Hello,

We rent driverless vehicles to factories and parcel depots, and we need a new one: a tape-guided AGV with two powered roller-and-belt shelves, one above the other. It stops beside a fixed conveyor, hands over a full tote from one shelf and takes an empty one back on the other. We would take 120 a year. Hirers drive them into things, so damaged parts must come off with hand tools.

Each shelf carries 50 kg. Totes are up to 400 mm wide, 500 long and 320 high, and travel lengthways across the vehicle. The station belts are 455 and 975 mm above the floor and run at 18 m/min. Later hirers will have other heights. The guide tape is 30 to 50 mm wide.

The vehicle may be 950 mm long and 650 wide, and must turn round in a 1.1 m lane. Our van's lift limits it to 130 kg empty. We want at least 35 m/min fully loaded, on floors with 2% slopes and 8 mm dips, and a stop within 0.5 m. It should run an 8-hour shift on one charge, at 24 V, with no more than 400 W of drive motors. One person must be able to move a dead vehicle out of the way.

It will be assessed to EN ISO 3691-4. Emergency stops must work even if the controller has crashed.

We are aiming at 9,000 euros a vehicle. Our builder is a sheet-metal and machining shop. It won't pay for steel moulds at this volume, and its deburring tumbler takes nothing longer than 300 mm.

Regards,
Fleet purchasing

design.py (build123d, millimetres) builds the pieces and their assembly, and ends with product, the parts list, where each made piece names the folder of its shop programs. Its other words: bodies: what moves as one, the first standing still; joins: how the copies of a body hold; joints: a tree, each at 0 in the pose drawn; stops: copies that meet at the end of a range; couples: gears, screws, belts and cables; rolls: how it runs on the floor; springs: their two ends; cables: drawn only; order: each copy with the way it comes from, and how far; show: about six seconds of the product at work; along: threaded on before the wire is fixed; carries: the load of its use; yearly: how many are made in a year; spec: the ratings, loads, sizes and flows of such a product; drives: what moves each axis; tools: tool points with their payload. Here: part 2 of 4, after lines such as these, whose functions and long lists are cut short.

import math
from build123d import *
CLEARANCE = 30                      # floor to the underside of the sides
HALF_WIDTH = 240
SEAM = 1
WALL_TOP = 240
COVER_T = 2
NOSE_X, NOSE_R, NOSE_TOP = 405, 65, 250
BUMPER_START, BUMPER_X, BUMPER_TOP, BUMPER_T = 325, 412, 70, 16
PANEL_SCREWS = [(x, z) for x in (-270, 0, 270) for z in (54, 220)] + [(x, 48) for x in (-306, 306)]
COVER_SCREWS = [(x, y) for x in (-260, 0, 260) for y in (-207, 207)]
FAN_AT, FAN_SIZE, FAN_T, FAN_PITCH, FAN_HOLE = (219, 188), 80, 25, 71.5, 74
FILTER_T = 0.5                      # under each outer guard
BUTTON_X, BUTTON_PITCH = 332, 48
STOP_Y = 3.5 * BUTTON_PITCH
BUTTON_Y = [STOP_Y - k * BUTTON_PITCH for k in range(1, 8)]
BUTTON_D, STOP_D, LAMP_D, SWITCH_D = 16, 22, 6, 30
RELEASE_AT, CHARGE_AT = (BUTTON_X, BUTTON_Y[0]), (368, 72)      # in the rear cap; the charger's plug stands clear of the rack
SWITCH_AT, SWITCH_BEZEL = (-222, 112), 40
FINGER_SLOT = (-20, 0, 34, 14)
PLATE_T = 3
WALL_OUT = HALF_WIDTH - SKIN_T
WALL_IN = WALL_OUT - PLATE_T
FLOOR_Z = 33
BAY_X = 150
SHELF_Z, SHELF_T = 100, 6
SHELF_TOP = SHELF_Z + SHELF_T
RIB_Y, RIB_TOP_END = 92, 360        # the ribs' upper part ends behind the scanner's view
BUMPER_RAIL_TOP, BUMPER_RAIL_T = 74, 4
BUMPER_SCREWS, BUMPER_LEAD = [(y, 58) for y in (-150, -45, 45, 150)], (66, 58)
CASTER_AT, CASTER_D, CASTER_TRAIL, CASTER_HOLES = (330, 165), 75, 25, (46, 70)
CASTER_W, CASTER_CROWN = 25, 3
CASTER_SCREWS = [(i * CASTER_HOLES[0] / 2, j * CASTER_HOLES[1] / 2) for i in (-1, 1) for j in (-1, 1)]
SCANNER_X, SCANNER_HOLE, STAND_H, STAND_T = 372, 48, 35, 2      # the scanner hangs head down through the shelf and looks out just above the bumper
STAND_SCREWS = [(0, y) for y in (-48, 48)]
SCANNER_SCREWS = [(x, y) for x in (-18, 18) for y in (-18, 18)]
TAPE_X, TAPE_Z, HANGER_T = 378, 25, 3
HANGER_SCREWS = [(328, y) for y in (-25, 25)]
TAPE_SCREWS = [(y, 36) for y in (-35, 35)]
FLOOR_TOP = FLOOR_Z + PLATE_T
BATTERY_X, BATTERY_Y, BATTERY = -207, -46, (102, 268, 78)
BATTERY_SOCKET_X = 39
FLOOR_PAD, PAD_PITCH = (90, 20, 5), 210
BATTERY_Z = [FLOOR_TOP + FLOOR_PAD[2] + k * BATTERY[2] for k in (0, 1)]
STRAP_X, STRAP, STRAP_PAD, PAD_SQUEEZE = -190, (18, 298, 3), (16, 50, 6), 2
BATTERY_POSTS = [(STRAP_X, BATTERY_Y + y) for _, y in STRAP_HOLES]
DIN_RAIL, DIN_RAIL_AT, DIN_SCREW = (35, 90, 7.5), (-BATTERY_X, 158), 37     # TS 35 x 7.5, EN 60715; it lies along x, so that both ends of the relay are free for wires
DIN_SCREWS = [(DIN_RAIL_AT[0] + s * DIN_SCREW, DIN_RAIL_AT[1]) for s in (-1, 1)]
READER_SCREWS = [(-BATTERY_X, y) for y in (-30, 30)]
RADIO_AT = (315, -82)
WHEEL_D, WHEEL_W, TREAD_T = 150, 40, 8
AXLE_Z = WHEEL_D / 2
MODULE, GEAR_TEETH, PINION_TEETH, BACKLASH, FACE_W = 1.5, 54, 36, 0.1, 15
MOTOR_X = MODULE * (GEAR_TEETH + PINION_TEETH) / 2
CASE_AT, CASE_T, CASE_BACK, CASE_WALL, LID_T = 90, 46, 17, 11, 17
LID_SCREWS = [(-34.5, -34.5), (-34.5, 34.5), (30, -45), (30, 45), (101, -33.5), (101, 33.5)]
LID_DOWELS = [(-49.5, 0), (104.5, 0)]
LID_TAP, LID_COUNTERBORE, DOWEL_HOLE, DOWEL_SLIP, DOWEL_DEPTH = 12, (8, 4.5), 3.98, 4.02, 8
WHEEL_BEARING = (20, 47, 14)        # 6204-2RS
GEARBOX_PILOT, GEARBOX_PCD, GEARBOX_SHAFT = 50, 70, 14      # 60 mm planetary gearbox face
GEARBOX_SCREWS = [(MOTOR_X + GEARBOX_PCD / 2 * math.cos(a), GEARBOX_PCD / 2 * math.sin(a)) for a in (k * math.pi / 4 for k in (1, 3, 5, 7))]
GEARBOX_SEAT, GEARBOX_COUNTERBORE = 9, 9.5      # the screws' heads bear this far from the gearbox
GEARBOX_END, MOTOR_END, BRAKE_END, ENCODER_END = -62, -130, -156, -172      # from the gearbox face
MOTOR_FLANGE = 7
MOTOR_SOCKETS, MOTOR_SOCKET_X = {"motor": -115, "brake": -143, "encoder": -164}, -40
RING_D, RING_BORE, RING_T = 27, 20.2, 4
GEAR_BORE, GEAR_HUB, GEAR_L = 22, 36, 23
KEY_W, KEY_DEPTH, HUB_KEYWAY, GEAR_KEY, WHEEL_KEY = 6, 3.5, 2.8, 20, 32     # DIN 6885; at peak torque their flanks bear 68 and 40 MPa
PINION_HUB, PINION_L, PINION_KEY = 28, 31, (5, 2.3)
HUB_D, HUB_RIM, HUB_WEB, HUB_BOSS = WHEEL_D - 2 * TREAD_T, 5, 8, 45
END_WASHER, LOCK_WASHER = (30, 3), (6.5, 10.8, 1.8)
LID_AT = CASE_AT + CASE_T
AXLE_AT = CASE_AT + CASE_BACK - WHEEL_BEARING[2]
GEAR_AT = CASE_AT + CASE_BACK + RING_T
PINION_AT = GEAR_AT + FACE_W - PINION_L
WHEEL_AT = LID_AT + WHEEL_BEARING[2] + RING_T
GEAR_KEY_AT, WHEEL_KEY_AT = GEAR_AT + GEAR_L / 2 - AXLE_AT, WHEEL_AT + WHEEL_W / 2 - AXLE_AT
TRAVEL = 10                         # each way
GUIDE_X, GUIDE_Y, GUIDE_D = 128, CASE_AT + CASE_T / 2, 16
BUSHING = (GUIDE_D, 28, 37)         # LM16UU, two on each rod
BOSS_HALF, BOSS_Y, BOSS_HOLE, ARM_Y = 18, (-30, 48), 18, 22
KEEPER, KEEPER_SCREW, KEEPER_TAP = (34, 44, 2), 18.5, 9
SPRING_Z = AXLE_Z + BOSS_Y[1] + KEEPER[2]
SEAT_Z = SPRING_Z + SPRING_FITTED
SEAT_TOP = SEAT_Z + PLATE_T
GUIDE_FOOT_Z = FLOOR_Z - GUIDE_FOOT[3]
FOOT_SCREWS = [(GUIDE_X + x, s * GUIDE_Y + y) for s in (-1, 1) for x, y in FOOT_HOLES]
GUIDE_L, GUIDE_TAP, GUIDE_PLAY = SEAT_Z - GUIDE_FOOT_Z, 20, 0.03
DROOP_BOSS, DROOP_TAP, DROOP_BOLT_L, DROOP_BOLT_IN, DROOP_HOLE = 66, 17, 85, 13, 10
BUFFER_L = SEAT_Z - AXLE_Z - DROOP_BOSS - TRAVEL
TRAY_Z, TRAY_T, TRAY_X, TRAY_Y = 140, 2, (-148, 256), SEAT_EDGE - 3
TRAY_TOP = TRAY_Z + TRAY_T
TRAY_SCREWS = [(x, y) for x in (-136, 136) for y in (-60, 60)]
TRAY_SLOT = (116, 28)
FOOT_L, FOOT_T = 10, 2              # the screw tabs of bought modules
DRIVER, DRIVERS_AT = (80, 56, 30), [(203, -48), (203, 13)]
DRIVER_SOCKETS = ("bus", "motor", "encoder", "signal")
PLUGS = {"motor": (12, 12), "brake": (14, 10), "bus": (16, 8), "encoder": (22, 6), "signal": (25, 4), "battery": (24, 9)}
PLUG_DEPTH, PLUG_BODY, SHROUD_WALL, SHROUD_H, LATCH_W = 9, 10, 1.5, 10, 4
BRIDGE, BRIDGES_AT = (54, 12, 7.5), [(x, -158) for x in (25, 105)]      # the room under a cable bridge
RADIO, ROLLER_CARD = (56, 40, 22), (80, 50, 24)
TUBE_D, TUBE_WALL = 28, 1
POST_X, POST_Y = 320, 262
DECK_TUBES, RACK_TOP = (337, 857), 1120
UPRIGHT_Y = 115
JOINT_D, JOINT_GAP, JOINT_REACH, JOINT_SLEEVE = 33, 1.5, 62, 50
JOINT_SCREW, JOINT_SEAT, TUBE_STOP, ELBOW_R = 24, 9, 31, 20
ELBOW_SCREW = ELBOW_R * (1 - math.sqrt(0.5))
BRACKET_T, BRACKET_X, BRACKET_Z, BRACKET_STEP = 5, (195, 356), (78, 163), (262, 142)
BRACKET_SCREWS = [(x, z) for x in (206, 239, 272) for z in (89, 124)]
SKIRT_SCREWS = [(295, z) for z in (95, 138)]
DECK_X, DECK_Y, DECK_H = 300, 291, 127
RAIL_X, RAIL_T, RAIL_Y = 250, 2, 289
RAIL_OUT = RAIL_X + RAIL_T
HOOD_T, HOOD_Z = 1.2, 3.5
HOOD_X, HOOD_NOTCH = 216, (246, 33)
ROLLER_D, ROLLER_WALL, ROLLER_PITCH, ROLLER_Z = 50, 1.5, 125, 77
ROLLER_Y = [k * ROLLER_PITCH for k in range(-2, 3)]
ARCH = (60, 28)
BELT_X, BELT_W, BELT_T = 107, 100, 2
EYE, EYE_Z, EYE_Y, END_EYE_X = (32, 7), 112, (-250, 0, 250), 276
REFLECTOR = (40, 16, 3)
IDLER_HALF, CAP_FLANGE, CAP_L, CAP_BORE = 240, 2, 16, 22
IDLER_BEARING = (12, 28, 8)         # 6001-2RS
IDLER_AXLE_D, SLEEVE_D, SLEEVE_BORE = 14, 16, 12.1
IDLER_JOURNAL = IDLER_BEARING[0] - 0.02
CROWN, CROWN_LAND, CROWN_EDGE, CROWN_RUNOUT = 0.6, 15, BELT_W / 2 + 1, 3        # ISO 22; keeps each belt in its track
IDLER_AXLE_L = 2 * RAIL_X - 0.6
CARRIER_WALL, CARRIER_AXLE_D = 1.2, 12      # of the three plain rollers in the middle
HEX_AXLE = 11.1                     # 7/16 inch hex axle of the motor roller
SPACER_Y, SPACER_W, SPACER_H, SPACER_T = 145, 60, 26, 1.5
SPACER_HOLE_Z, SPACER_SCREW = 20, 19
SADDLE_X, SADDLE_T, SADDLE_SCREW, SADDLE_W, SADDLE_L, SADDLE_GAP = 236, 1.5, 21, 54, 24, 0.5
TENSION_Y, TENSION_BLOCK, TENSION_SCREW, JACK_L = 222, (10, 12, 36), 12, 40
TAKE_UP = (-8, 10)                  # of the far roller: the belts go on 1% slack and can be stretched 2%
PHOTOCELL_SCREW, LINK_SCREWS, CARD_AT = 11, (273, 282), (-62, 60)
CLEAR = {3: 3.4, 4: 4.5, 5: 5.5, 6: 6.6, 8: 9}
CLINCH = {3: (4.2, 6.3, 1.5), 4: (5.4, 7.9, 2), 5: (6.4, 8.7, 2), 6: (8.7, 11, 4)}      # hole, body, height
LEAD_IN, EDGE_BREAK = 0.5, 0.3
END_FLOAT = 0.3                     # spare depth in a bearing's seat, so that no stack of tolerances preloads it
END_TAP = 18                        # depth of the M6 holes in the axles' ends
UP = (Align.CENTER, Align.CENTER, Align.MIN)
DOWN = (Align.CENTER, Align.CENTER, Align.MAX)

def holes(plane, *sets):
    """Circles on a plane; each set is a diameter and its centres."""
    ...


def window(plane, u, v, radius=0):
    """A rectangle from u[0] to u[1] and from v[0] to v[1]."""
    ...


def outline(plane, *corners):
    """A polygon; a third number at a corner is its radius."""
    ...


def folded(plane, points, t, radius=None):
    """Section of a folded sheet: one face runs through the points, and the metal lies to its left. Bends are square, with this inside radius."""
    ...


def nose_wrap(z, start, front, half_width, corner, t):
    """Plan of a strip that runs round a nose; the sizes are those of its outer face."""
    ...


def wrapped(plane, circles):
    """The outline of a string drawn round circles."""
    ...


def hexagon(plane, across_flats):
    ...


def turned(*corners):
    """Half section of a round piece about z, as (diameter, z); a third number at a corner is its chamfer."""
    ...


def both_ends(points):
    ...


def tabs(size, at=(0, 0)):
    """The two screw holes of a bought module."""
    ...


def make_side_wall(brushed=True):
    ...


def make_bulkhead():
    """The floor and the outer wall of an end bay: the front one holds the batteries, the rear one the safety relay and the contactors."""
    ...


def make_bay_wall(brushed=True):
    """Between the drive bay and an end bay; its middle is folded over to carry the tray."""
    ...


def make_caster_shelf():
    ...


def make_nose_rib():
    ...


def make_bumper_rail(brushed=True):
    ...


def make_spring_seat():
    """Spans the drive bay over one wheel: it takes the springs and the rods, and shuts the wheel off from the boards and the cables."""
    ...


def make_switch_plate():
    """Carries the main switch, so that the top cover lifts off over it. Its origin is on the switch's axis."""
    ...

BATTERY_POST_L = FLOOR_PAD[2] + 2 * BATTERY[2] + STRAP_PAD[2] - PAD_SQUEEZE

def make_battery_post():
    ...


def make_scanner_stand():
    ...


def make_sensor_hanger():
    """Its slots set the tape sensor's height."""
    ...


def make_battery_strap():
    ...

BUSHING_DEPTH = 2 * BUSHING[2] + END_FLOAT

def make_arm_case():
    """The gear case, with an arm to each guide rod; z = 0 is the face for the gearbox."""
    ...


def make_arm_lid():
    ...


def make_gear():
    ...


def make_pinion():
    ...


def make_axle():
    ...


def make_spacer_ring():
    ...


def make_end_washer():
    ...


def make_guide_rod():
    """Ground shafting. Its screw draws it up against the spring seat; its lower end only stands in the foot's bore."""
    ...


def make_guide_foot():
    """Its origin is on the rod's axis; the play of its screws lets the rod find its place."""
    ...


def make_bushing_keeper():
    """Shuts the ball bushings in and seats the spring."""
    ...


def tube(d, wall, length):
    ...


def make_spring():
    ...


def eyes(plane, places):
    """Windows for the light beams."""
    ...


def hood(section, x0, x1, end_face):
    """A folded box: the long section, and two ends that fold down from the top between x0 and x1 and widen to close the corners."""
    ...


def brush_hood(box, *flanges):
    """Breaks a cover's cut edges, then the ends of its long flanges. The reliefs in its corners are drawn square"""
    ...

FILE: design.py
def make_narrow_cover(brushed=True):
    top = DECK_H - 2 * HOOD_T - 1
    box = hood([(DECK_X, HOOD_Z), (DECK_X, DECK_H), (RAIL_X, DECK_H)], RAIL_X, DECK_X - 2 * HOOD_T,
               [(RAIL_X, HOOD_Z), (DECK_X, HOOD_Z), (DECK_X, top), (RAIL_X, top)])
    return brush_hood(box, DECK_X) if brushed else box


def make_wide_cover(brushed=True):
    """Reaches over the rollers' ends and hides the photocells. The far arch is wider, for the take-up"""
    top, (notch, skirt), face = DECK_H - 2 * HOOD_T - 1, HOOD_NOTCH, Plane.YZ.offset(HOOD_X)
    with BuildPart() as cover:
        add(hood([(DECK_X, HOOD_Z), (DECK_X, DECK_H), (HOOD_X, DECK_H), (HOOD_X, skirt)], HOOD_X + 2 * HOOD_T, DECK_X - 2 * HOOD_T,
                 [(HOOD_X, skirt), (notch, skirt), (notch, HOOD_Z), (DECK_X, HOOD_Z), (DECK_X, top), (HOOD_X, top)]))
        arches = [(y - ARCH[0] / 2, y + ARCH[0] / 2) for y in ROLLER_Y]
        for span in arches[:-1] + [(arches[-1][0] + TAKE_UP[0], DECK_Y - 1.5 * HOOD_T)]:
            extrude(window(face, span, (-ARCH[1], ROLLER_Z + ARCH[1]), ARCH[1]), HOOD_T, mode=Mode.SUBTRACT)
        extrude(eyes(face, EYE_Y), HOOD_T, mode=Mode.SUBTRACT)
    return brush_hood(cover.part, HOOD_X, DECK_X) if brushed else cover.part


def make_cross_spacer():
    """A channel with a tab at each end; the deck's cable lies in it."""
    half, bend, hole = SPACER_W / 2, 2 * SPACER_T, SPACER_HOLE_Z - RAIL_T
    with BuildPart() as spacer:
        extrude(folded(Plane.YZ, [(-half, SPACER_H), (-half, 0), (half, 0), (half, SPACER_H)], SPACER_T), RAIL_X - bend, both=True)
        extrude(folded(Plane.XZ, [(-RAIL_X, hole + 15), (-RAIL_X, 0), (RAIL_X, 0), (RAIL_X, hole + 15)], SPACER_T), half - bend, both=True)
        extrude(holes(Plane.YZ, (21, [(0, hole)]), (CLINCH[5][0], [(s * SPACER_SCREW, hole) for s in (-1, 1)])), RAIL_X, both=True, mode=Mode.SUBTRACT)
    return spacer.part


def make_saddle():
    """A thin strap, with its origin on the tube's axis; the gap over its ears lets the screws draw it tight."""
    t, top, side, bottom, bend = SADDLE_T, TUBE_D / 2 - SADDLE_GAP, TUBE_D / 2 + 0.1, -TUBE_D / 2, TUBE_D / 2 - 1
    half = [(side, bottom, bend), (side, top, 2 * t), (SADDLE_W / 2, top), (SADDLE_W / 2, top - t), (side + t, top - t, t), (side + t, bottom - t, bend + t)]
    with BuildPart() as saddle:
        extrude(outline(Plane.XY, *half, *[(-x, *rest) for x, *rest in half[::-1]]), SADDLE_L / 2, both=True)
        extrude(holes(Plane.XZ, (CLEAR[4], [(s * SADDLE_SCREW, 0) for s in (-1, 1)])), TUBE_D, both=True, mode=Mode.SUBTRACT)
    return saddle.part


def make_tension_block():
    with BuildPart() as block:
        Box(*TENSION_BLOCK)
        extrude(holes(Plane.XZ, (5, [(0, 0)])), TENSION_BLOCK[1], both=True, mode=Mode.SUBTRACT)
        extrude(holes(Plane.YZ, (4, [(0, s * TENSION_SCREW) for s in (-1, 1)])), TENSION_BLOCK[0], both=True, mode=Mode.SUBTRACT)
    return block.part


IDLER_TUBE_L = 2 * (IDLER_HALF - CAP_FLANGE)
TUBE_SEAT, TUBE_SEAT_L = ROLLER_D - 2 * ROLLER_WALL + 0.5, CAP_L - CAP_FLANGE + 1      # bored
CAP_SPIGOT, CAP_SEAT = TUBE_SEAT + 0.08, IDLER_BEARING[1] - 0.012
JOURNAL = IDLER_AXLE_L / 2 - IDLER_HALF + IDLER_BEARING[2]
SLEEVE_L = RAIL_X - IDLER_HALF
CROWN_SIDE = [(ROLLER_D, CROWN_EDGE + CROWN_RUNOUT), (ROLLER_D - CROWN, CROWN_EDGE), (ROLLER_D, CROWN_LAND)]
CROWN_PROFILE = [(d, BELT_X + s * z) for s in (1, -1) for d, z in CROWN_SIDE[::s]]


def mirrored(corners):
    """A half section that is the same below z = 0."""
    return [(c[0], -c[1], *c[2:]) for c in corners[::-1]] + corners


def make_idler_tube():
    """The far roller of each deck, which tensions and steers the belts."""
    bore, end = ROLLER_D - 2 * ROLLER_WALL, IDLER_TUBE_L / 2
    half = [(bore, end - TUBE_SEAT_L), (TUBE_SEAT, end - TUBE_SEAT_L), (TUBE_SEAT, end, EDGE_BREAK), (ROLLER_D, end), *CROWN_PROFILE]
    with BuildPart() as roller:
        revolve(turned(*mirrored(half)))
    return roller.part


def make_idler_cap():
    """z = 0 is its outer face, flush with the bearing."""
    seat, width = CAP_SEAT, IDLER_BEARING[2] + END_FLOAT
    with BuildPart() as cap:
        revolve(turned((seat, 0, LEAD_IN), (ROLLER_D, 0, LEAD_IN), (ROLLER_D, -CAP_FLANGE), (CAP_SPIGOT, -CAP_FLANGE), (CAP_SPIGOT, -CAP_L, 1), (CAP_BORE, -CAP_L),
                       (CAP_BORE, -width), (seat, -width)))
    return cap.part


def make_idler_axle():
    d, end = IDLER_JOURNAL, IDLER_AXLE_L / 2
    half = [(IDLER_AXLE_D, end - JOURNAL), (d, end - JOURNAL), (d, end, LEAD_IN), (6, end), (6, end - END_TAP), (0, end - END_TAP)]
    with BuildPart() as axle:
        revolve(turned(*mirrored(half)))
    return axle.part


def make_idler_sleeve():
    with BuildPart() as sleeve:
        revolve(turned((SLEEVE_BORE, 0), (SLEEVE_D, 0, EDGE_BREAK), (SLEEVE_D, SLEEVE_L, EDGE_BREAK), (SLEEVE_BORE, SLEEVE_L)))
    return sleeve.part


# ================================================================ bought: fasteners and bearings

def make_cap_screw(d, length):
    """ISO 4762"""
    head, key = {3: (5.5, 2.5), 4: (7, 3), 5: (8.5, 4), 6: (10, 5), 8: (13, 6)}[d]
    with BuildPart() as screw:
        revolve(turned((0, -length), (d, -length, d / 10), (d, 0), (head, 0), (head, d, d / 10), (0, d)))
        extrude(hexagon(Plane.XY.offset(d), key), -0.55 * d, mode=Mode.SUBTRACT)
    return screw.part


def make_button_screw(d, length):
    """ISO 7380"""
    head, high, key = {3: (5.7, 1.65, 2), 4: (7.6, 2.2, 2.5), 5: (9.5, 2.75, 3), 6: (10.5, 3.3, 4), 8: (14, 4.4, 5)}[d]
    with BuildPart() as screw:
        with BuildSketch(Plane.XZ):
            with BuildLine():
                Polyline((0.2 * head, high), (0, high), (0, -length), (0.4 * d, -length), (d / 2, 0.1 * d - length), (d / 2, 0), (head / 2, 0), (head / 2, 0.15 * high))
                RadiusArc((head / 2, 0.15 * high), (0.2 * head, high), -0.6 * head)
            make_face()
        revolve()
        extrude(hexagon(Plane.XY.offset(high), key), -0.6 * high, mode=Mode.SUBTRACT)
    return screw.part


def make_set_screw(d, length):
    """ISO 4026"""
    with BuildPart() as screw:
        revolve(turned((0, -length), (d, -length, 0.6), (d, 0), (0, 0)))
        extrude(hexagon(Plane.XY, d / 2), -0.6 * d, mode=Mode.SUBTRACT)
    return screw.part


def make_nut(d, across_flats, high):
    with BuildPart() as nut:
        extrude(hexagon(Plane.XY, across_flats), high)
        Cylinder(d / 2, high, align=UP, mode=Mode.SUBTRACT)
    return nut.part


def make_lock_nut(d):
    """ISO 7040"""
    across_flats, hexagon_high, high = {6: (10, 5.2, 7), 8: (13, 6.8, 9.2)}[d]
    with BuildPart() as nut:
        extrude(hexagon(Plane.XY, across_flats), hexagon_high)
        revolve(turned((0, hexagon_high), (0.94 * across_flats, hexagon_high), (0.8 * across_flats, high), (0, high)))
        Cylinder(d / 2, high, align=UP, mode=Mode.SUBTRACT)
    return nut.part


def make_stud(d, length):
    with BuildPart() as stud:
        revolve(turned((0, -length), (d, -length, 0.6), (d, 0), (0, 0)))
    return stud.part


def make_washer(bore, d, t):
    return tube(d, (d - bore) / 2, t)


def make_clinch_nut(d):
    shank, body, high = CLINCH[d]
    with BuildPart() as nut:
        revolve(turned((d, -0.9), (shank, -0.9), (shank, 0), (body, 0), (body, high), (d, high)))
    return nut.part


def make_dowel():
    with BuildPart() as pin:
        revolve(turned((0, 0), (4, 0, 0.4), (4, 16, 0.4), (0, 16)))
    return pin.part


def make_key(length):
    with BuildPart() as key:
        with BuildSketch(Plane.YZ):
            SlotOverall(length, KEY_W, rotation=90)
        extrude(amount=KEY_W)
    return key.part


def make_ball_bushing():
    bore, d, length = BUSHING
    with BuildPart() as bushing:
        revolve(turned((bore + GUIDE_PLAY, 0, LEAD_IN), (d, 0, LEAD_IN), (d, length, LEAD_IN), (bore + GUIDE_PLAY, length, LEAD_IN)))
    return bushing.part


def bearing_split(size):
    return size[0] + 0.32 * (size[1] - size[0])


def make_inner_ring(size):
    return make_washer(size[0], bearing_split(size), size[2])


def make_outer_ring(size):
    _, d, width = size
    with BuildPart() as ring:
        revolve(turned((bearing_split(size) + 0.1, 0), (d, 0, 0.3), (d, width, 0.3), (bearing_split(size) + 0.1, width)))
    return ring.part


# ================================================================ bought: joints for 28 mm lean tube

def joint_screw_hole(at, tapped):
    """The room for the M6 screw of a joint half that lies on +y."""
    with BuildPart() as room:
        extrude(holes(Plane.XZ, (6 if tapped else CLEAR[6], [at])), -JOINT_D)
        if not tapped:
            extrude(holes(Plane.XZ.offset(-JOINT_SEAT), (11, [at])), -JOINT_D)
    return room.part


def make_tee_half(tapped):
    """The through tube lies along x and the branch along +z."""
    with BuildPart() as half:
        Cylinder(JOINT_D / 2, JOINT_SLEEVE, rotation=(0, 90, 0))
        Cylinder(JOINT_D / 2 - 0.1, JOINT_REACH, align=UP)
        Cylinder(TUBE_D / 2, JOINT_SLEEVE, rotation=(0, 90, 0), mode=Mode.SUBTRACT)
        extrude(holes(Plane.XY.offset(TUBE_STOP), (TUBE_D, [(0, 0)])), JOINT_REACH, mode=Mode.SUBTRACT)
        split(bisect_by=Plane.XZ.offset(-JOINT_GAP / 2), keep=Keep.BOTTOM)
        add(joint_screw_hole((0, JOINT_SCREW), tapped), mode=Mode.SUBTRACT)
    return half.part


def make_elbow_half(tapped):
    """The tubes lie along +x and +z."""
    reach = JOINT_REACH + 10
    with BuildPart() as half:
        with BuildLine(Plane.XZ):
            FilletPolyline((0, reach), (0, 0), (reach, 0), radius=ELBOW_R)
        sweep(holes(Plane.XY.offset(reach), (JOINT_D, [(0, 0)])))
        for plane in (Plane.XY, Plane.YZ):
            extrude(holes(plane.offset(TUBE_STOP), (TUBE_D, [(0, 0)])), reach, mode=Mode.SUBTRACT)
        split(bisect_by=Plane.XZ.offset(-JOINT_GAP / 2), keep=Keep.BOTTOM)
        add(joint_screw_hole((ELBOW_SCREW, ELBOW_SCREW), tapped), mode=Mode.SUBTRACT)
    return half.part


def make_corner_half(inner):
    """The post lies along z, the branches along +x and +y; the inner half is the tapped one."""
    edge, far = JOINT_GAP / 2 if inner else -JOINT_GAP / 2, JOINT_REACH + 5
    with BuildPart() as half:
        Cylinder(JOINT_D / 2, JOINT_SLEEVE)
        for plane, d in ((Plane.YZ, JOINT_D - 0.2), (Plane.ZX, JOINT_D - 0.4)):
            extrude(holes(plane, (d, [(0, 0)])), JOINT_REACH)
            extrude(holes(plane.offset(TUBE_STOP), (TUBE_D, [(0, 0)])), JOINT_REACH, mode=Mode.SUBTRACT)
        extrude(window(Plane.XY, (edge, far), (edge, far)), JOINT_SLEEVE, both=True, mode=Mode.INTERSECT if inner else Mode.SUBTRACT)
        with BuildSketch():
            Circle(TUBE_D / 2) if inner else SlotCenterPoint((10, 10), (0, 0), TUBE_D)
        extrude(amount=JOINT_SLEEVE, both=True, mode=Mode.SUBTRACT)
        for plane in (Plane(origin=(JOINT_SCREW, 0, 0), z_dir=(0, -1, 0)), Plane(origin=(0, JOINT_SCREW, 0), z_dir=(-1, 0, 0))):
            extrude(holes(plane, (6 if inner else CLEAR[6], [(0, 0)])), JOINT_D / 2 + 1, both=True, mode=Mode.SUBTRACT)
            extrude(holes(plane.offset(JOINT_SEAT), (11, [(0, 0)])), JOINT_D / 2, mode=Mode.SUBTRACT)
    return half.part


# ================================================================ bought: plugs, gearmotor, wheel, caster, rollers
# The gearmotor's z = 0 is its flange.

def plug_nose(plane, kind, play=0):
    """One corner is cut off as a key."""
    u, v = (size / 2 + play for size in PLUGS[kind])
    return outline(plane, (-u, -v), (u, -v), (u, v - 2), (u - 2, v), (-u, v))


def make_plug(kind):
    """z = 0 is the socket's mouth; the latch lies toward +y."""
    u, v = (size / 2 + SHROUD_WALL for size in PLUGS[kind])
    latch = [(-0.5, PLUG_BODY), (-0.5, 7.5), (0.9, 7.5), (0.9, -3.6), (0.2, -3.6), (0.2, -4.4), (0.9, -6), (1.9, -6), (1.9, PLUG_BODY)]
    with BuildPart() as plug:
        extrude(window(Plane.XY, (-u, u), (-v, v), 1.5), PLUG_BODY)
        extrude(plug_nose(Plane.XY, kind), -PLUG_DEPTH)
        chamfer(plug.faces().sort_by(Axis.Z)[0].edges(), EDGE_BREAK)
        extrude(outline(Plane.YZ, *[(v + y, z) for y, z in latch]), LATCH_W / 2, both=True)
    return plug.part


def shroud(mouth, kind, depth=SHROUD_H):
    """The socket for such a plug, with the catch for its latch."""
    u, v = (size / 2 + SHROUD_WALL for size in PLUGS[kind])
    catch = [(-0.5, -1), (-0.5, -3.5), (0.8, -3.5), (0.8, -2.7), (0, -1)]
    with BuildPart() as socket:
        extrude(window(mouth, (-u, u), (-v, v), 1.5), -depth)
        extrude(plug_nose(mouth, kind, 0.05), -PLUG_DEPTH - 0.2, mode=Mode.SUBTRACT)
        extrude(outline(Plane(origin=mouth.origin, x_dir=mouth.y_dir, z_dir=mouth.x_dir), *[(v + y, z) for y, z in catch]), LATCH_W / 2, both=True)
    return socket.part


def motor_mouth(kind):
    return Plane(origin=(MOTOR_SOCKET_X, 0, MOTOR_SOCKETS[kind]), x_dir=(0, 1, 0), z_dir=(-1, 0, 0))


def shaft_key(z, length):
    with BuildSketch(Plane.YZ.offset(5)) as sketch:
        with Locations((0, z)):
            SlotOverall(length, PINION_KEY[0] - 0.02, rotation=90)
    return sketch.sketch


FLANGE_HOLES = [(x - MOTOR_X, y) for x, y in GEARBOX_SCREWS]
GEARBOX_SHAFT_END = PINION_AT + PINION_L - CASE_AT - 0.5


def make_gearbox_case():
    end = GEARBOX_END
    with BuildPart() as case:
        revolve(turned((17.1, 3), (GEARBOX_PILOT - 0.02, 3, LEAD_IN), (GEARBOX_PILOT - 0.02, 0), (59, 0), (59, end), (GEARBOX_PILOT, end, LEAD_IN), (GEARBOX_PILOT, end + 3.5),
                       (24.1, end + 3.5), (24.1, -40), (31, -40), (31, -36.1), (44, -36.1), (44, -20.1), (17.1, -20.1)))
        for z, long in ((0, -8), (end, 12)):
            with BuildSketch(Plane.XY.offset(z)):
                RectangleRounded(60, 60, 3)
                Circle(28, mode=Mode.SUBTRACT)
                with Locations(*FLANGE_HOLES):
                    Circle(2.5, mode=Mode.SUBTRACT)
            extrude(amount=long)
    return case.part


def make_gearbox_input():
    """The sun shaft, with its keyed hub for the motor's shaft."""
    with BuildPart() as sun:
        revolve(turned((0, -26), (12, -26), (12, -36.2), (30, -36.2), (30, -39.9), (24, -39.9), (24, -58), (GEARBOX_SHAFT, -58, LEAD_IN), (GEARBOX_SHAFT, -41), (0, -41)))
        extrude(window(Plane.XY.offset(-58), (0, GEARBOX_SHAFT / 2 + PINION_KEY[1]), (-PINION_KEY[0] / 2, PINION_KEY[0] / 2)), 17, mode=Mode.SUBTRACT)
    return sun.part


def make_gearbox_output():
    shoulder, end, d = PINION_AT - CASE_AT, GEARBOX_SHAFT_END, GEARBOX_SHAFT - 0.02
    with BuildPart() as output:
        revolve(turned((0, -25.8), (12.1, -25.8), (12.1, -36), (42, -36), (42, -20.2), (17, -20.2), (17, shoulder), (d, shoulder), (d, end, LEAD_IN), (6, end), (6, end - 16), (0, end - 16)))
        extrude(shaft_key(20, 22), 4)
    return output.part


def make_motor_stator():
    face = Plane.XY.offset(GEARBOX_END)
    with BuildPart() as stator:
        with BuildSketch(face) as section:
            Rectangle(60, 60)
            chamfer(section.vertices(), 18)
        extrude(amount=MOTOR_END - GEARBOX_END)
        extrude(window(face, (-30, 30), (-30, 30), 3), -MOTOR_FLANGE)
        extrude(holes(face, (GEARBOX_PILOT - 0.02, [(0, 0)])), 3)
        extrude(holes(face, (CLEAR[5], FLANGE_HOLES)), -MOTOR_FLANGE, mode=Mode.SUBTRACT)
        add(shroud(motor_mouth("motor"), "motor", 12))
        revolve(turned((0, -58), (14.1, -58), (14.1, -72), (31, -72), (31, -122), (8.1, -122), (8.1, MOTOR_END), (0, MOTOR_END)), mode=Mode.SUBTRACT)
    return stator.part


def make_motor_rotor():
    """With the brake's disc and the encoder's disc."""
    d = GEARBOX_SHAFT - 0.02
    with BuildPart() as rotor:
        revolve(turned((0, -42), (d, -42, LEAD_IN), (d, -72.2), (30, -72.2), (30, -121.8), (8, -121.8), (8, -134), (44, -134), (44, -137), (8, -137),
                       (8, -162), (30, -162), (30, -163), (8, -163), (8, -167), (0, -167)))
        extrude(shaft_key(-50.5, 14), 4)
    return rotor.part


def make_motor_brake():
    with BuildPart() as brake:
        revolve(turned((46, MOTOR_END), (56, MOTOR_END), (56, BRAKE_END, 1), (9, BRAKE_END), (9, -137.3), (46, -137.3)))
        add(shroud(motor_mouth("brake"), "brake", 15))
    return brake.part


def make_motor_encoder():
    with BuildPart() as encoder:
        revolve(turned((34, BRAKE_END), (42, BRAKE_END), (42, ENCODER_END, 2), (0, ENCODER_END), (0, ENCODER_END + 3), (34, ENCODER_END + 3)))
        add(shroud(motor_mouth("encoder"), "encoder", 22.5))
    return encoder.part


def make_wheel_hub():
    bore, rim, web = WHEEL_BEARING[0], HUB_D - 2 * HUB_RIM, ((WHEEL_W - HUB_WEB) / 2, (WHEEL_W + HUB_WEB) / 2)
    with BuildPart() as hub:
        revolve(turned((bore, 0, LEAD_IN), (HUB_BOSS, 0), (HUB_BOSS + 2, web[0]), (rim - 2, web[0]), (rim, 0), (HUB_D, 0), (HUB_D, WHEEL_W), (rim, WHEEL_W),
                       (rim - 2, web[1]), (HUB_BOSS + 2, web[1]), (HUB_BOSS, WHEEL_W), (bore, WHEEL_W)))
        extrude(window(Plane.XY, (0, bore / 2 + HUB_KEYWAY), (-KEY_W / 2, KEY_W / 2)), WHEEL_W, mode=Mode.SUBTRACT)
    return hub.part


def make_tread():
    """Crowned, so that it turns easily on the spot."""
    inner, outer = HUB_D / 2, WHEEL_D / 2
    with BuildPart() as tread:
        with BuildSketch(Plane.XZ) as section:
            with BuildLine():
                Polyline((outer - 1, 0), (inner, 0), (inner, WHEEL_W), (outer - 1, WHEEL_W))
                ThreePointArc((outer - 1, WHEEL_W), (outer, WHEEL_W / 2), (outer - 1, 0))
            make_face()
            fillet(section.vertices().group_by(Axis.X)[-1], 2)
        revolve()
    return tread.part


def make_caster_plate():
    with BuildPart() as plate:
        extrude(window(Plane.XY, (-33, 33), (-45, 45), 6), -4)
        Cylinder(27, 10, align=DOWN)
        Cylinder(6, 20, align=DOWN)
        extrude(holes(Plane.XY, (CLEAR[8], CASTER_SCREWS)), -4, mode=Mode.SUBTRACT)
    return plate.part


CASTER_AXLE = (CASTER_TRAIL, CASTER_D / 2 - SHELF_Z)


def make_caster_fork():
    x, z = CASTER_AXLE
    with BuildPart() as fork:
        revolve(turned((12.1, -10), (54, -10), (54, -19, 2), (12.1, -19)))
        for y in (-19, 16):
            extrude(outline(Plane.XZ.offset(-y), (-19, -18), (x - 6, z - 11, 6), (x + 14, z - 11, 6), (19, -18)), 3, dir=(0, 1, 0))
        extrude(holes(Plane.XZ, (10, [CASTER_AXLE])), 21, both=True)
    return fork.part


def make_caster_wheel():
    """Crowned, so that it swivels easily under load."""
    top, half = CASTER_D / 2, CASTER_W / 2
    edge = top - CASTER_CROWN
    with BuildPart() as wheel:
        with BuildSketch(Plane.XZ) as section:
            with BuildLine():
                Polyline((edge, -half), (0, -half), (0, half), (edge, half))
                ThreePointArc((edge, half), (top, 0), (edge, -half))
            make_face()
            fillet(section.vertices().group_by(Axis.X)[-1], 4)
        revolve()
        Cylinder(12, 31.6)
        Cylinder(5.05, 32, mode=Mode.SUBTRACT)
    return wheel.part


MOTOR_TUBE = (12.7 - RAIL_X, RAIL_X - 16.6)         # the roller maker's gaps to the rails
MOTOR_AXLE_END = RAIL_OUT + 12


def make_motor_roller_core():
    """Hex axle with the motor, its brake and its 25:1 reducer; the lead leaves by the threaded end."""
    with BuildPart() as core:
        extrude(hexagon(Plane.XY.offset(-RAIL_OUT - 8), HEX_AXLE), 20)
        revolve(turned((0, 2 - RAIL_X), (15, 2 - RAIL_X), (15, -40), (40, -40), (40, MOTOR_TUBE[1] - 20.2), (15, MOTOR_TUBE[1] - 20.2), (15, RAIL_X - 8), (0, RAIL_X - 8)))
        extrude(hexagon(Plane.XY.offset(RAIL_X), 19), -8)
        with BuildSketch(Plane.XY.offset(RAIL_X)):
            Circle(6)
            RegularPolygon(HEX_AXLE / 2, 6, major_radius=False, mode=Mode.INTERSECT)
        extrude(amount=MOTOR_AXLE_END - RAIL_X)
    return core.part


def make_motor_roller_shell():
    a, b = MOTOR_TUBE
    bore = ROLLER_D - 2 * ROLLER_WALL
    with BuildPart() as shell:
        revolve(turned((15.1, a), (ROLLER_D, a, 1), (ROLLER_D, b, 1), (15.1, b), (15.1, b - 20), (bore, b - 20), (bore, a + 20), (15.1, a + 20)))
    return shell.part


def make_carrier_roller():
    bore, axle = ROLLER_D - 2 * CARRIER_WALL, CARRIER_AXLE_D + 0.1
    half = [(bore, IDLER_HALF - CAP_L), (axle, IDLER_HALF - CAP_L), (axle, IDLER_HALF), (ROLLER_D, IDLER_HALF, 1)]
    with BuildPart() as roller:
        revolve(turned(*mirrored(half)))
    return roller.part


def make_carrier_axle():
    half = [(CARRIER_AXLE_D, IDLER_HALF + 0.1), (SLEEVE_D, IDLER_HALF + 0.1), (SLEEVE_D, RAIL_X, LEAD_IN), (6, RAIL_X), (6, RAIL_X - END_TAP), (0, RAIL_X - END_TAP)]
    with BuildPart() as axle:
        revolve(turned(*mirrored(half)))
    return axle.part


def make_belt():
    with BuildPart() as belt:
        with BuildSketch(Plane.YZ):
            SlotCenterToCenter(ROLLER_Y[-1] - ROLLER_Y[0], ROLLER_D + 2 * BELT_T)
            SlotCenterToCenter(ROLLER_Y[-1] - ROLLER_Y[0], ROLLER_D, mode=Mode.SUBTRACT)
        extrude(amount=BELT_W / 2, both=True)
    return belt.part


# ================================================================ bought: electrics and rubber

def make_bumper():
    """A rubber switch edge on its own carrier strip."""
    with BuildPart() as bumper:
        extrude(nose_wrap(CLEARANCE, BUMPER_START + SEAM, BUMPER_X + BUMPER_T, WALL_OUT + BUMPER_T, NOSE_R + 3 + BUMPER_T, BUMPER_T), BUMPER_TOP - CLEARANCE)
        outer = lambda e: e.center().X > BUMPER_X + 1 or abs(e.center().Y) > WALL_OUT + BUMPER_T - 1 or e.geom_type == GeomType.CIRCLE and e.radius > NOSE_R + 4
        fillet([e for e in bumper.edges() if outer(e) and e.bounding_box().size.Z < 1], 7)
        extrude(holes(Plane.YZ.offset(BUMPER_X), (4, BUMPER_SCREWS)), 9, mode=Mode.SUBTRACT)
    return bumper.part


def make_push_button():
    with BuildPart() as button:
        revolve(turned((0, -32), (12, -32), (12, -24), (BUTTON_D, -24), (BUTTON_D, 0), (18, 0), (18, 1.5, 0.8), (13, 1.5), (13, 1), (12, 1), (12, 1.5), (0, 1.5)))
    return button.part


def make_stop_switch():
    with BuildPart() as switch:
        revolve(turned((0, -36), (20, -36), (20, -16), (STOP_D, -16), (STOP_D, 0), (25, 0), (25, 7, 1.5), (0, 7)))
    return switch.part


def make_stop_head():
    with BuildPart() as head:
        revolve(turned((0, 7), (14, 7), (14, 10), (27, 10), (27, 17), (0, 17)))
        fillet(head.edges().filter_by(GeomType.CIRCLE).sort_by(Axis.Z)[-1], 4)
    return head.part


def make_lamp():
    with BuildPart() as lamp:
        revolve(turned((0, -16), (LAMP_D, -16, LEAD_IN), (LAMP_D, 0), (10, 0), (10, 2, 1), (0, 2)))
    return lamp.part


def make_charge_socket():
    with BuildPart() as socket:
        revolve(turned((0, -18), (BUTTON_D, -18), (BUTTON_D, 0), (19, 0), (19, 2), (16, 2), (16, 7), (13, 7), (13, -3), (0, -3)))
    return socket.part


def make_main_switch():
    with BuildPart() as switch:
        revolve(turned((0, -28), (28, -28), (28, -12), (SWITCH_D, -12), (SWITCH_D, 0), (SWITCH_BEZEL, 0), (SWITCH_BEZEL, 4, 1), (0, 4)))
    return switch.part


def make_main_knob():
    with BuildPart() as knob:
        revolve(turned((0, 4), (26, 4), (26, 9, 1), (0, 9)))
        extrude(window(Plane.XY.offset(9), (-4, 4), (-12, 12), 2), 9)
    return knob.part


def fan_frame():
    with BuildPart() as frame:
        with BuildSketch():
            RectangleRounded(FAN_SIZE, FAN_SIZE, 4)
            Circle(FAN_HOLE / 2, mode=Mode.SUBTRACT)
            with GridLocations(FAN_PITCH, FAN_PITCH, 2, 2):
                Circle(2, mode=Mode.SUBTRACT)
        extrude(amount=FAN_T)
    return frame.part


def make_fan():
    with BuildPart() as fan:
        add(fan_frame())
        with Locations((0, 0, 2)):
            Cylinder(16, 23, align=UP)
        with Locations((0, 0, 24)):
            Box(FAN_HOLE + 2, 4, 2)
            Box(4, FAN_HOLE + 2, 2)
        with PolarLocations(25, 7), Locations((0, 0, 12)):
            Box(21, 20, 1.2, rotation=(40, 0, 0))
    return fan.part


def make_fan_filter():
    with BuildPart() as mesh:
        with BuildSketch():
            RectangleRounded(FAN_SIZE, FAN_SIZE, 4)
            with GridLocations(FAN_PITCH, FAN_PITCH, 2, 2):
                Circle(CLEAR[4] / 2, mode=Mode.SUBTRACT)
        extrude(amount=FILTER_T)
    return mesh.part


def make_sounder():
    with BuildPart() as sounder:
        add(fan_frame())
        revolve(turned((FAN_HOLE + 1, 2), (FAN_HOLE + 1, 5), (40, 18), (40, 25), (0, 25), (0, 14), (30, 16)))
    return sounder.part


def module_case(size):
    """A cased unit with a screw tab at each end."""
    length, width, high = size
    with BuildPart() as case:
        extrude(window(Plane.XY, (-length / 2, length / 2), (-width / 2, width / 2), 2), high)
        extrude(window(Plane.XY, (-length / 2 - FOOT_L, length / 2 + FOOT_L), (-9, 9), 2), FOOT_T)
        extrude(holes(Plane.XY, (CLEAR[3], tabs(size))), FOOT_T, mode=Mode.SUBTRACT)
    return case.part


def make_module(size):
    """With a row of terminals on top."""
    length, width, high = size
    with BuildPart() as module:
        add(module_case((length, width, high - 4)))
        with Locations((0, 0, high - 4)), GridLocations(length / 4, 1, 4, 1):
            Box(length / 4 - 4, 10, 4, align=UP)
    return module.part


def port(size, at, k, across=0, z=TRAY_TOP):
    """The top of the k-th of a module's four terminals."""
    return (at[0] + (k - 1.5) * size[0] / 4, at[1] + across, z + size[2])


def driver_mouth(kind):
    return Plane(origin=port(DRIVER, (0, 0), DRIVER_SOCKETS.index(kind), z=SHROUD_H), x_dir=(0, 1, 0), z_dir=(0, 0, 1))

def make_wheel_driver():
    with BuildPart() as driver:
        add(module_case(DRIVER))
        for kind in DRIVER_SOCKETS:
            add(shroud(driver_mouth(kind), kind))
    return driver.part


BATTERY_MOUTH = Plane(origin=(BATTERY_SOCKET_X, BATTERY[1] / 2 + SHROUD_H, BATTERY[2] / 2), x_dir=(0, 0, 1), z_dir=(0, 1, 0))


def make_battery():
    """A closed case: both poles and the data lines of its protection board are in the one shrouded socket."""
    with BuildPart() as battery:
        Box(*BATTERY, align=UP)
        fillet(battery.edges(), 3)
        add(shroud(BATTERY_MOUTH, "battery"))
    return battery.part


def make_pad(size):
    """Foam or rubber, at its free thickness."""
    with BuildPart() as pad:
        Box(*size, align=DOWN)
    return pad.part


def make_din_rail():
    wide, long, high = DIN_RAIL
    with BuildPart() as hat:
        extrude(folded(Plane.XZ, [(-wide / 2, high - 1), (-13.5, high - 1), (-13.5, 0), (13.5, 0), (13.5, high - 1), (wide / 2, high - 1)], 1, 0.8), long / 2, both=True)
        extrude(holes(Plane.XY, (CLEAR[4], [(0, s * DIN_SCREW) for s in (-1, 1)])), 1, mode=Mode.SUBTRACT)
    return hat.part


def make_rail_unit(size):
    """A case that clips over the rail's flanges; z = 0 is the top of the rail."""
    edge = DIN_RAIL[0] / 2 + 0.1
    hook = [(edge, 0), (edge, -1.05), (edge - 0.6, -1.05), (edge, -5), (edge + 1.2, -5), (edge + 1.2, 0)]
    with BuildPart() as unit:
        Box(*size, align=UP)
        chamfer(unit.edges().filter_by(Axis.Y).group_by(Axis.Z)[-1], 4)
        for s in (-1, 1):
            extrude(outline(Plane.XZ, *[(s * x, z) for x, z in hook[::s]]), size[1] / 2, both=True)
    return unit.part


def make_cable_tie():
    """Round an upright and the 6 mm cable beside it."""
    loops = [[(0, 0, TUBE_D / 2 + t), (0, TUBE_D / 2 + 3, 3 + t)] for t in (1, 0)]
    with BuildPart() as tie:
        extrude(wrapped(Plane.XY, loops[0]), 4.8)
        extrude(wrapped(Plane.XY, loops[1]), 4.8, mode=Mode.SUBTRACT)
    return tie.part


def make_cable_bridge():
    span, width, high = BRIDGE
    half = [(span / 2, high), (span / 2, 0), (span / 2 + FOOT_L, 0), (span / 2 + FOOT_L, FOOT_T), (span / 2 + 1.5, FOOT_T), (span / 2 + 1.5, high + 1.5, 1.4)]
    with BuildPart() as bridge:
        extrude(outline(Plane.YZ, *half, *[(-y, *rest) for y, *rest in half[::-1]]), width / 2, both=True)
        extrude(holes(Plane.XY, (CLEAR[3], [(0, s * (span + FOOT_L) / 2) for s in (-1, 1)])), FOOT_T, mode=Mode.SUBTRACT)
    return bridge.part


def make_scanner():
    with BuildPart() as scanner:
        extrude(window(Plane.XY, (-25, 25), (-25, 25), 4), 32)
        revolve(turned((0, 32), (46, 32), (40, 70), (0, 70)))
        extrude(holes(Plane.XY, (3, SCANNER_SCREWS)), 8, mode=Mode.SUBTRACT)
    return scanner.part


def make_tape_sensor():
    with BuildPart() as sensor:
        extrude(window(Plane.XZ, (TAPE_X, TAPE_X + 25), (TAPE_Z, TAPE_Z + 22), 2), 80, both=True)
        extrude(holes(Plane.YZ.offset(TAPE_X), (4, TAPE_SCREWS)), 9, mode=Mode.SUBTRACT)
    return sensor.part


def make_tag_reader():
    with BuildPart() as reader:
        extrude(window(Plane.XY, (-BATTERY_X - 40, -BATTERY_X + 40), (-45, 45), 6), -12)
        extrude(holes(Plane.XY, (4, READER_SCREWS)), -10.5, mode=Mode.SUBTRACT)
    return reader.part


def make_photocell():
    """z = 0 is its back, on the rail."""
    with BuildPart() as cell:
        extrude(window(Plane.XY, (-16, 16), (-6, 6), 1), 32)
        extrude(holes(Plane.XY, (3, [(s * PHOTOCELL_SCREW, 0) for s in (-1, 1)])), 8, mode=Mode.SUBTRACT)
    return cell.part


LINK_Y = sum(LINK_SCREWS) / 2
LINK_TAPS = [(y - LINK_Y, 0) for y in LINK_SCREWS]


def make_optical_link():
    with BuildPart() as link:
        extrude(window(Plane.XY, (-11, 11), (-6, 6), 1), 42)
        extrude(holes(Plane.XY, (3, LINK_TAPS)), 8, mode=Mode.SUBTRACT)
    return link.part


def make_reflector():
    """z = 0 is its adhesive back; the prisms look toward +z."""
    with BuildPart() as reflector:
        with BuildSketch():
            RectangleRounded(*REFLECTOR[:2], 2)
        extrude(amount=REFLECTOR[2])
    return reflector.part


def make_grommet(hole, sheet):
    with BuildPart() as grommet:
        revolve(turned((hole - 4, -1.5), (hole + 4, -1.5, 1), (hole + 4, 0), (hole, 0), (hole, sheet), (hole + 4, sheet), (hole + 4, sheet + 1.5, 1), (hole - 4, sheet + 1.5)))
    return grommet.part


def make_edge_trim():
    length, width = TRAY_SLOT
    with BuildPart() as trim:
        for z, high, more in ((-1.5, 1.5, 4), (0, TRAY_T, 0), (TRAY_T, 1.5, 4)):
            with BuildSketch(Plane.XY.offset(z)):
                SlotOverall(length + more, width + more, rotation=90)
                SlotOverall(length - 4, width - 4, rotation=90, mode=Mode.SUBTRACT)
            extrude(amount=high)
    return trim.part


def make_slot_plug():
    """A blind grommet: it keeps what drips from a load off the boards."""
    length, width = FINGER_SLOT[2:]
    with BuildPart() as plug:
        for z, high, more in ((-1.5, 1.5, 3), (0, COVER_T, 0), (COVER_T, 0.8, 2)):
            with BuildSketch(Plane.XY.offset(z)):
                SlotOverall(length + more, width + more)
                if z >= 0:
                    SlotOverall(length - 3, width - 3, mode=Mode.SUBTRACT)
            extrude(amount=high)
    return plug.part


def make_buffer():
    with BuildPart() as buffer:
        revolve(turned((DROOP_HOLE, 0), (24, 0), (24, -BUFFER_L, 2), (DROOP_HOLE, -BUFFER_L)))
    return buffer.part


# ================================================================ places

def facing(point, way, x_way=None):
    """A place whose z points this way."""
    return Plane(origin=point, z_dir=way, x_dir=x_way).location


PX, NX, PY, NY, PZ, NZ = (1, 0, 0), (-1, 0, 0), (0, 1, 0), (0, -1, 0), (0, 0, 1), (0, 0, -1)
HALF_TURN = Rot(0, 0, 180)
TWINS = (Location(), HALF_TURN)                     # near side or rear end first
REAR, FRONT = TWINS
DRIVES = [t * facing((0, 0, AXLE_Z), NY, PX) for t in TWINS]
MOTORS = [d * Pos(MOTOR_X, 0, CASE_AT) for d in DRIVES]
MESH = Rot(0, 0, 180 / PINION_TEETH)                # brings a gap of the pinion to the gear's tooth
RODS = [t * Pos(0, -GUIDE_Y, 0) * end * Pos(GUIDE_X, 0, 0) for t in TWINS for end in TWINS]      # on the floor; x points to the nearer end
BATTERIES = [Pos(BATTERY_X, BATTERY_Y, z) for z in BATTERY_Z]
RELAY_RAIL = Pos(*DIN_RAIL_AT, FLOOR_TOP) * Rot(0, 0, 90)
LOOMS = [(REAR, -1), (REAR, 1), (FRONT, -1)]        # the front loom keeps to the far side, clear of the batteries' way out
CASTERS = [(i * CASTER_AT[0], j * CASTER_AT[1]) for i in (1, -1) for j in (-1, 1)]
BRACKETS = [(t, s) for t in TWINS for s in (1, -1)]
POSTS = [(-POST_X, -POST_Y), (POST_X, -POST_Y), (POST_X, POST_Y), (-POST_X, POST_Y)]
CORNERS = [Pos(x, y, z) * Rot(0, 0, 90 * k) for z in DECK_TUBES for k, (x, y) in enumerate(POSTS)]
TEES = [t * facing((POST_X, y, z), way, Vector(PX).cross(Vector(way))) for t in TWINS for z, way in zip(DECK_TUBES, (PZ, NZ)) for y in (-UPRIGHT_Y, UPRIGHT_Y)]
ELBOWS = [t * place for t in TWINS for place in (facing((POST_X, -POST_Y, RACK_TOP), NZ, PY), facing((POST_X, POST_Y, RACK_TOP), NY, NZ))]
ELBOW_FLIP = facing((0, 0, 0), PX, PZ)
DECK_Z = [z + TUBE_D / 2 for z in DECK_TUBES]
DECKS = [Pos(0, 0, z) for z in DECK_Z]
RAILS = [d * t for d in DECKS for t in TWINS]       # wide, narrow, wide, narrow
MOTOR_ROLLERS = [d * facing((0, ROLLER_Y[0], ROLLER_Z), PX, PY) for d in DECKS]
CARRIERS = [d * facing((0, y, ROLLER_Z), PX, PY) for d in DECKS for y in ROLLER_Y[1:-1]]
IDLERS = [d * facing((0, ROLLER_Y[-1], ROLLER_Z), PX, PY) for d in DECKS]
IDLER_ENDS = [i * flip * Pos(0, 0, IDLER_HALF) for i in IDLERS for flip in (Location(), Rot(180, 0, 0))]
TENSIONERS = [(r, way) for r, way in zip(RAILS, (1, -1, 1, -1))]
SPACERS = [d * Pos(0, s * SPACER_Y, RAIL_T) for d in DECKS for s in (-1, 1)]
BRACKET_OUT = HALF_WIDTH + BRACKET_T

if __name__ == "__main__":
    button_m3x6, button_m3x8 = make_button_screw(3, 6), make_button_screw(3, 8)
    button_m4x6, button_m4x8, button_m4x10, button_m4x12, button_m4x16 = (make_button_screw(4, length) for length in (6, 8, 10, 12, 16))
    button_m5x8, button_m5x12, button_m6x16, button_m8x16 = (make_button_screw(*size) for size in ((5, 8), (5, 12), (6, 16), (8, 16)))
    cap_m4x20, cap_m5x16 = make_cap_screw(4, 20), make_cap_screw(5, 16)
    cap_m6x16, cap_m6x25, cap_m6x45 = make_cap_screw(6, 16), make_cap_screw(6, 25), make_cap_screw(6, 45)
    cap_m8x20 = make_cap_screw(8, 20)
    clinch_m3, clinch_m4, clinch_m5, clinch_m6 = (make_clinch_nut(d) for d in CLINCH)

    def copies(piece, places):
        return [place * piece for place in places]

    def twins(*places):
        return [t * place for t in TWINS for place in places]

    def in_drives(*places):
        return [d * place for d in DRIVES for place in places]

    def on_wide_rails(*places):
        return [d * place for d in DECKS for place in places]

    def on_rails(*places):
        return [r * place for r in RAILS for place in places]

    def on_rods(*places):
        return [r * place for r in RODS for place in places]

    def on_motors(kind):
        return [m * motor_mouth(kind).location for m in MOTORS]

    def on_drivers(kind):
        return [Pos(*at, TRAY_TOP) * driver_mouth(kind).location for at in DRIVERS_AT]

    wheel_bearings = in_drives(Pos(0, 0, AXLE_AT), Pos(0, 0, LID_AT))
    end_washers = in_drives(Pos(MOTOR_X, 0, PINION_AT + PINION_L), Pos(0, 0, WHEEL_AT + WHEEL_W))
    idler_bearings = [e * Pos(0, 0, -IDLER_BEARING[2]) for e in IDLER_ENDS]
    casters = [Pos(x, y, SHELF_Z) for x, y in CASTERS]
    stops = twins(Pos(BUTTON_X, STOP_Y, NOSE_TOP))
    button_rows = [CHARGE_AT, RELEASE_AT], [(BUTTON_X, y) for y in BUTTON_Y]
    main_switch = Pos(*SWITCH_AT, WALL_TOP)
    battery_strap = Pos(STRAP_X, BATTERY_Y, FLOOR_TOP + BATTERY_POST_L)
    roller_ends = on_wide_rails(*[facing((s * RAIL_OUT, y, ROLLER_Z), (s, 0, 0)) for s in (1, -1) for y in ROLLER_Y[1:]])
    fan_places = twins(facing((FAN_AT[0], -WALL_IN, FAN_AT[1]), PY, PX))
    vents = twins(facing((FAN_AT[0], -HALF_WIDTH, FAN_AT[1]), NY, PX))

    assembly = Compound(children=[
        *copies(make_side_wall(), twins(Pos(0, -WALL_OUT, 0))),  # Side wall
        *copies(make_bulkhead(), TWINS),  # Bulkhead
        *copies(make_bay_wall(), twins(Pos(BAY_X, 0, 0))),  # Bay wall
        *copies(make_caster_shelf(), twins(Pos(0, 0, SHELF_Z))),  # Caster shelf
        *copies(make_nose_rib(), twins(Pos(0, -RIB_Y, 0), Pos(0, RIB_Y, 0))),  # Nose rib
        *copies(make_bumper_rail(), TWINS),  # Bumper rail
        *copies(make_spring_seat(), TWINS),  # Spring seat
        *copies(clinch_m6, twins(*[facing((x, -WALL_IN, z), PY) for x, z in both_ends(BRACKET_SCREWS)])),  # Bracket nut
        *copies(clinch_m4, twins(*[facing((x, -WALL_IN, z), PY) for x, z in PANEL_SCREWS + both_ends(SKIRT_SCREWS)])),  # Panel nut
        *copies(clinch_m4, twins(*[facing((x, y, WALL_TOP - PLATE_T), NZ) for x, y in COVER_SCREWS if y < 0])),  # Cover nut
        *copies(clinch_m5, twins(*[facing((x, y, TRAY_Z - PLATE_T), NZ) for x, y in TRAY_SCREWS if x > 0])),  # Tray nut
        *copies(clinch_m4, [facing((x, y, FLOOR_Z), NZ) for x, y in DIN_SCREWS]),  # Floor nut
        Pos(*SWITCH_AT, WALL_TOP - PLATE_T) * make_switch_plate(),  # Switch plate-1
        *copies(clinch_m5, twins(*[Pos(x, y, FLOOR_TOP) for x, y in FOOT_SCREWS])),  # Foot nut

        *copies(make_arm_case(), in_drives(Pos(0, 0, CASE_AT))),  # Arm case
        *copies(make_arm_lid(), in_drives(Pos(0, 0, LID_AT))),  # Arm lid
        *copies(make_ball_bushing(), on_rods(*[Pos(0, 0, AXLE_Z + BOSS_Y[1] - BUSHING_DEPTH + k * BUSHING[2]) for k in (0, 1)])),  # Ball bushing
        *copies(make_bushing_keeper(), on_rods(Pos(0, 0, AXLE_Z + BOSS_Y[1]))),  # Bushing keeper
        *copies(button_m3x8, on_rods(*[Pos(0, s * KEEPER_SCREW, SPRING_Z) for s in (-1, 1)])),  # Keeper screw
        *copies(make_dowel(), in_drives(*[Pos(x, y, LID_AT - DOWEL_DEPTH) for x, y in LID_DOWELS])),  # Dowel
        *copies(cap_m4x20, in_drives(*[Pos(x, y, LID_AT + LID_T - LID_COUNTERBORE[1]) for x, y in LID_SCREWS])),  # Lid screw
        *copies(make_gearbox_case(), MOTORS),  # Gearbox case
        *copies(make_gearbox_output(), [m * MESH for m in MOTORS]),  # Gearbox output
        *copies(make_gearbox_input(), MOTORS),  # Gearbox input
        *copies(cap_m5x16, [m * facing((x, y, GEARBOX_END - MOTOR_FLANGE), NZ) for m in MOTORS for x, y in FLANGE_HOLES]),  # Motor screw
        *copies(make_motor_stator(), MOTORS),  # Motor stator
        *copies(make_motor_rotor(), MOTORS),  # Motor rotor
        *copies(make_motor_brake(), MOTORS),  # Motor brake
        *copies(make_motor_encoder(), MOTORS),  # Motor encoder
        *copies(make_plug("motor"), on_motors("motor") + on_drivers("motor")),  # Motor plug
        *copies(make_plug("encoder"), on_motors("encoder") + on_drivers("encoder")),  # Encoder plug
        *copies(make_plug("brake"), on_motors("brake")),  # Brake plug
        *copies(cap_m5x16, in_drives(*[Pos(x, y, CASE_AT + GEARBOX_SEAT) for x, y in GEARBOX_SCREWS])),  # Gearbox screw
        *copies(make_pinion(), in_drives(Pos(MOTOR_X, 0, PINION_AT) * MESH)),  # Pinion
        *copies(make_gear(), in_drives(Pos(0, 0, GEAR_AT))),  # Gear
        *copies(make_axle(), in_drives(Pos(0, 0, AXLE_AT))),  # Axle
        *copies(make_key(GEAR_KEY), in_drives(Pos(GEAR_BORE / 2 - KEY_DEPTH, 0, AXLE_AT + GEAR_KEY_AT))),  # Gear key
        *copies(make_key(WHEEL_KEY), in_drives(Pos(WHEEL_BEARING[0] / 2 - KEY_DEPTH, 0, AXLE_AT + WHEEL_KEY_AT))),  # Wheel key
        *copies(make_spacer_ring(), in_drives(Pos(0, 0, GEAR_AT - RING_T), Pos(0, 0, WHEEL_AT - RING_T))),  # Spacer ring
        *copies(make_inner_ring(WHEEL_BEARING), wheel_bearings),  # Wheel bearing inner
        *copies(make_outer_ring(WHEEL_BEARING), wheel_bearings),  # Wheel bearing outer
        *copies(make_wheel_hub(), in_drives(Pos(0, 0, WHEEL_AT))),  # Wheel hub
        *copies(make_tread(), in_drives(Pos(0, 0, WHEEL_AT))),  # Tread
        *copies(make_end_washer(), end_washers),  # End washer
        *copies(make_washer(*LOCK_WASHER), [w * Pos(0, 0, END_WASHER[1]) for w in end_washers]),  # Lock washer
        *copies(cap_m6x16, [w * Pos(0, 0, END_WASHER[1] + LOCK_WASHER[2]) for w in end_washers]),  # End screw
        *copies(make_guide_rod(), on_rods(Pos(0, 0, GUIDE_FOOT_Z))),  # Guide rod
        *copies(button_m8x16, on_rods(Pos(0, 0, SEAT_TOP))),  # Rod screw
        *copies(make_guide_foot(), on_rods(Pos(0, 0, GUIDE_FOOT_Z))),  # Guide foot
        *copies(button_m5x12, twins(*[facing((x, y, GUIDE_FOOT_Z), NZ) for x, y in FOOT_SCREWS])),  # Foot screw
        *copies(make_spring(), on_rods(Pos(0, 0, SPRING_Z))),  # Spring
        *copies(make_buffer(), twins(Pos(0, -GUIDE_Y, SEAT_Z))),  # Buffer
        *copies(make_stud(8, DROOP_BOLT_L), twins(Pos(0, -GUIDE_Y, AXLE_Z + DROOP_BOSS - DROOP_BOLT_IN + DROOP_BOLT_L))),  # Droop bolt
        *copies(make_lock_nut(8), twins(Pos(0, -GUIDE_Y, SEAT_TOP + TRAVEL))),  # Droop nut

        *copies(make_caster_plate(), casters),  # Caster plate
        *copies(make_caster_fork(), casters),  # Caster fork
        *copies(make_caster_wheel(), [c * facing((CASTER_AXLE[0], 0, CASTER_AXLE[1]), PY) for c in casters]),  # Caster wheel
        *copies(cap_m8x20, [c * facing((x, y, -4), NZ) for c in casters for x, y in CASTER_SCREWS]),  # Caster screw
        *copies(make_lock_nut(8), [c * Pos(x, y, SHELF_T) for c in casters for x, y in CASTER_SCREWS]),  # Caster nut
        *copies(make_bumper(), TWINS),  # Bumper
        *copies(button_m4x10, twins(*[facing((BUMPER_X - BUMPER_RAIL_T, y, z), NX) for y, z in BUMPER_SCREWS])),  # Bumper screw
        *copies(make_sensor_hanger(), TWINS),  # Sensor hanger
        *copies(button_m5x8, twins(*[facing((x, y, SHELF_Z - HANGER_T), NZ) for x, y in HANGER_SCREWS])),  # Hanger screw
        *copies(make_tape_sensor(), TWINS),  # Tape sensor
        *copies(button_m4x10, twins(*[facing((TAPE_X - HANGER_T, y, z), NX) for y, z in TAPE_SCREWS])),  # Sensor screw
        *copies(make_scanner_stand(), twins(Pos(SCANNER_X, 0, SHELF_TOP))),  # Scanner stand
        *copies(button_m5x8, twins(*[Pos(SCANNER_X + x, y, SHELF_TOP + STAND_T) for x, y in STAND_SCREWS])),  # Stand screw
        *copies(make_scanner(), twins(facing((SCANNER_X, 0, SHELF_TOP + STAND_H - STAND_T), NZ, PX))),  # Scanner
        *copies(button_m3x8, twins(*[Pos(SCANNER_X + x, y, SHELF_TOP + STAND_H) for x, y in SCANNER_SCREWS])),  # Scanner screw
        Pos(0, 0, FLOOR_Z) * make_tag_reader(),  # Tag reader-1
        *copies(button_m4x12, [Pos(x, y, FLOOR_TOP) for x, y in READER_SCREWS]),  # Reader screw
        Pos(*RADIO_AT, SHELF_TOP) * make_module(RADIO),  # Radio-1
        *copies(button_m3x8, [Pos(x, y, SHELF_TOP + FOOT_T) for x, y in tabs(RADIO, RADIO_AT)]),  # Radio screw
        *copies(make_battery(), BATTERIES),  # Battery
        *copies(make_plug("battery"), [b * BATTERY_MOUTH.location for b in BATTERIES]),  # Battery plug
        *copies(make_battery_post(), [Pos(x, y, FLOOR_TOP) for x, y in BATTERY_POSTS]),  # Battery post
        *copies(button_m4x12, [facing((x, y, FLOOR_Z), NZ) for x, y in BATTERY_POSTS]),  # Floor screw
        battery_strap * make_battery_strap(),  # Battery strap-1
        *copies(make_pad(STRAP_PAD), [battery_strap * Pos(0, s * PAD_PITCH / 2, 0) for s in (-1, 1)]),  # Strap pad
        *copies(make_pad(FLOOR_PAD), [BATTERIES[0] * Pos(0, s * PAD_PITCH / 2, 0) for s in (-1, 1)]),  # Floor pad
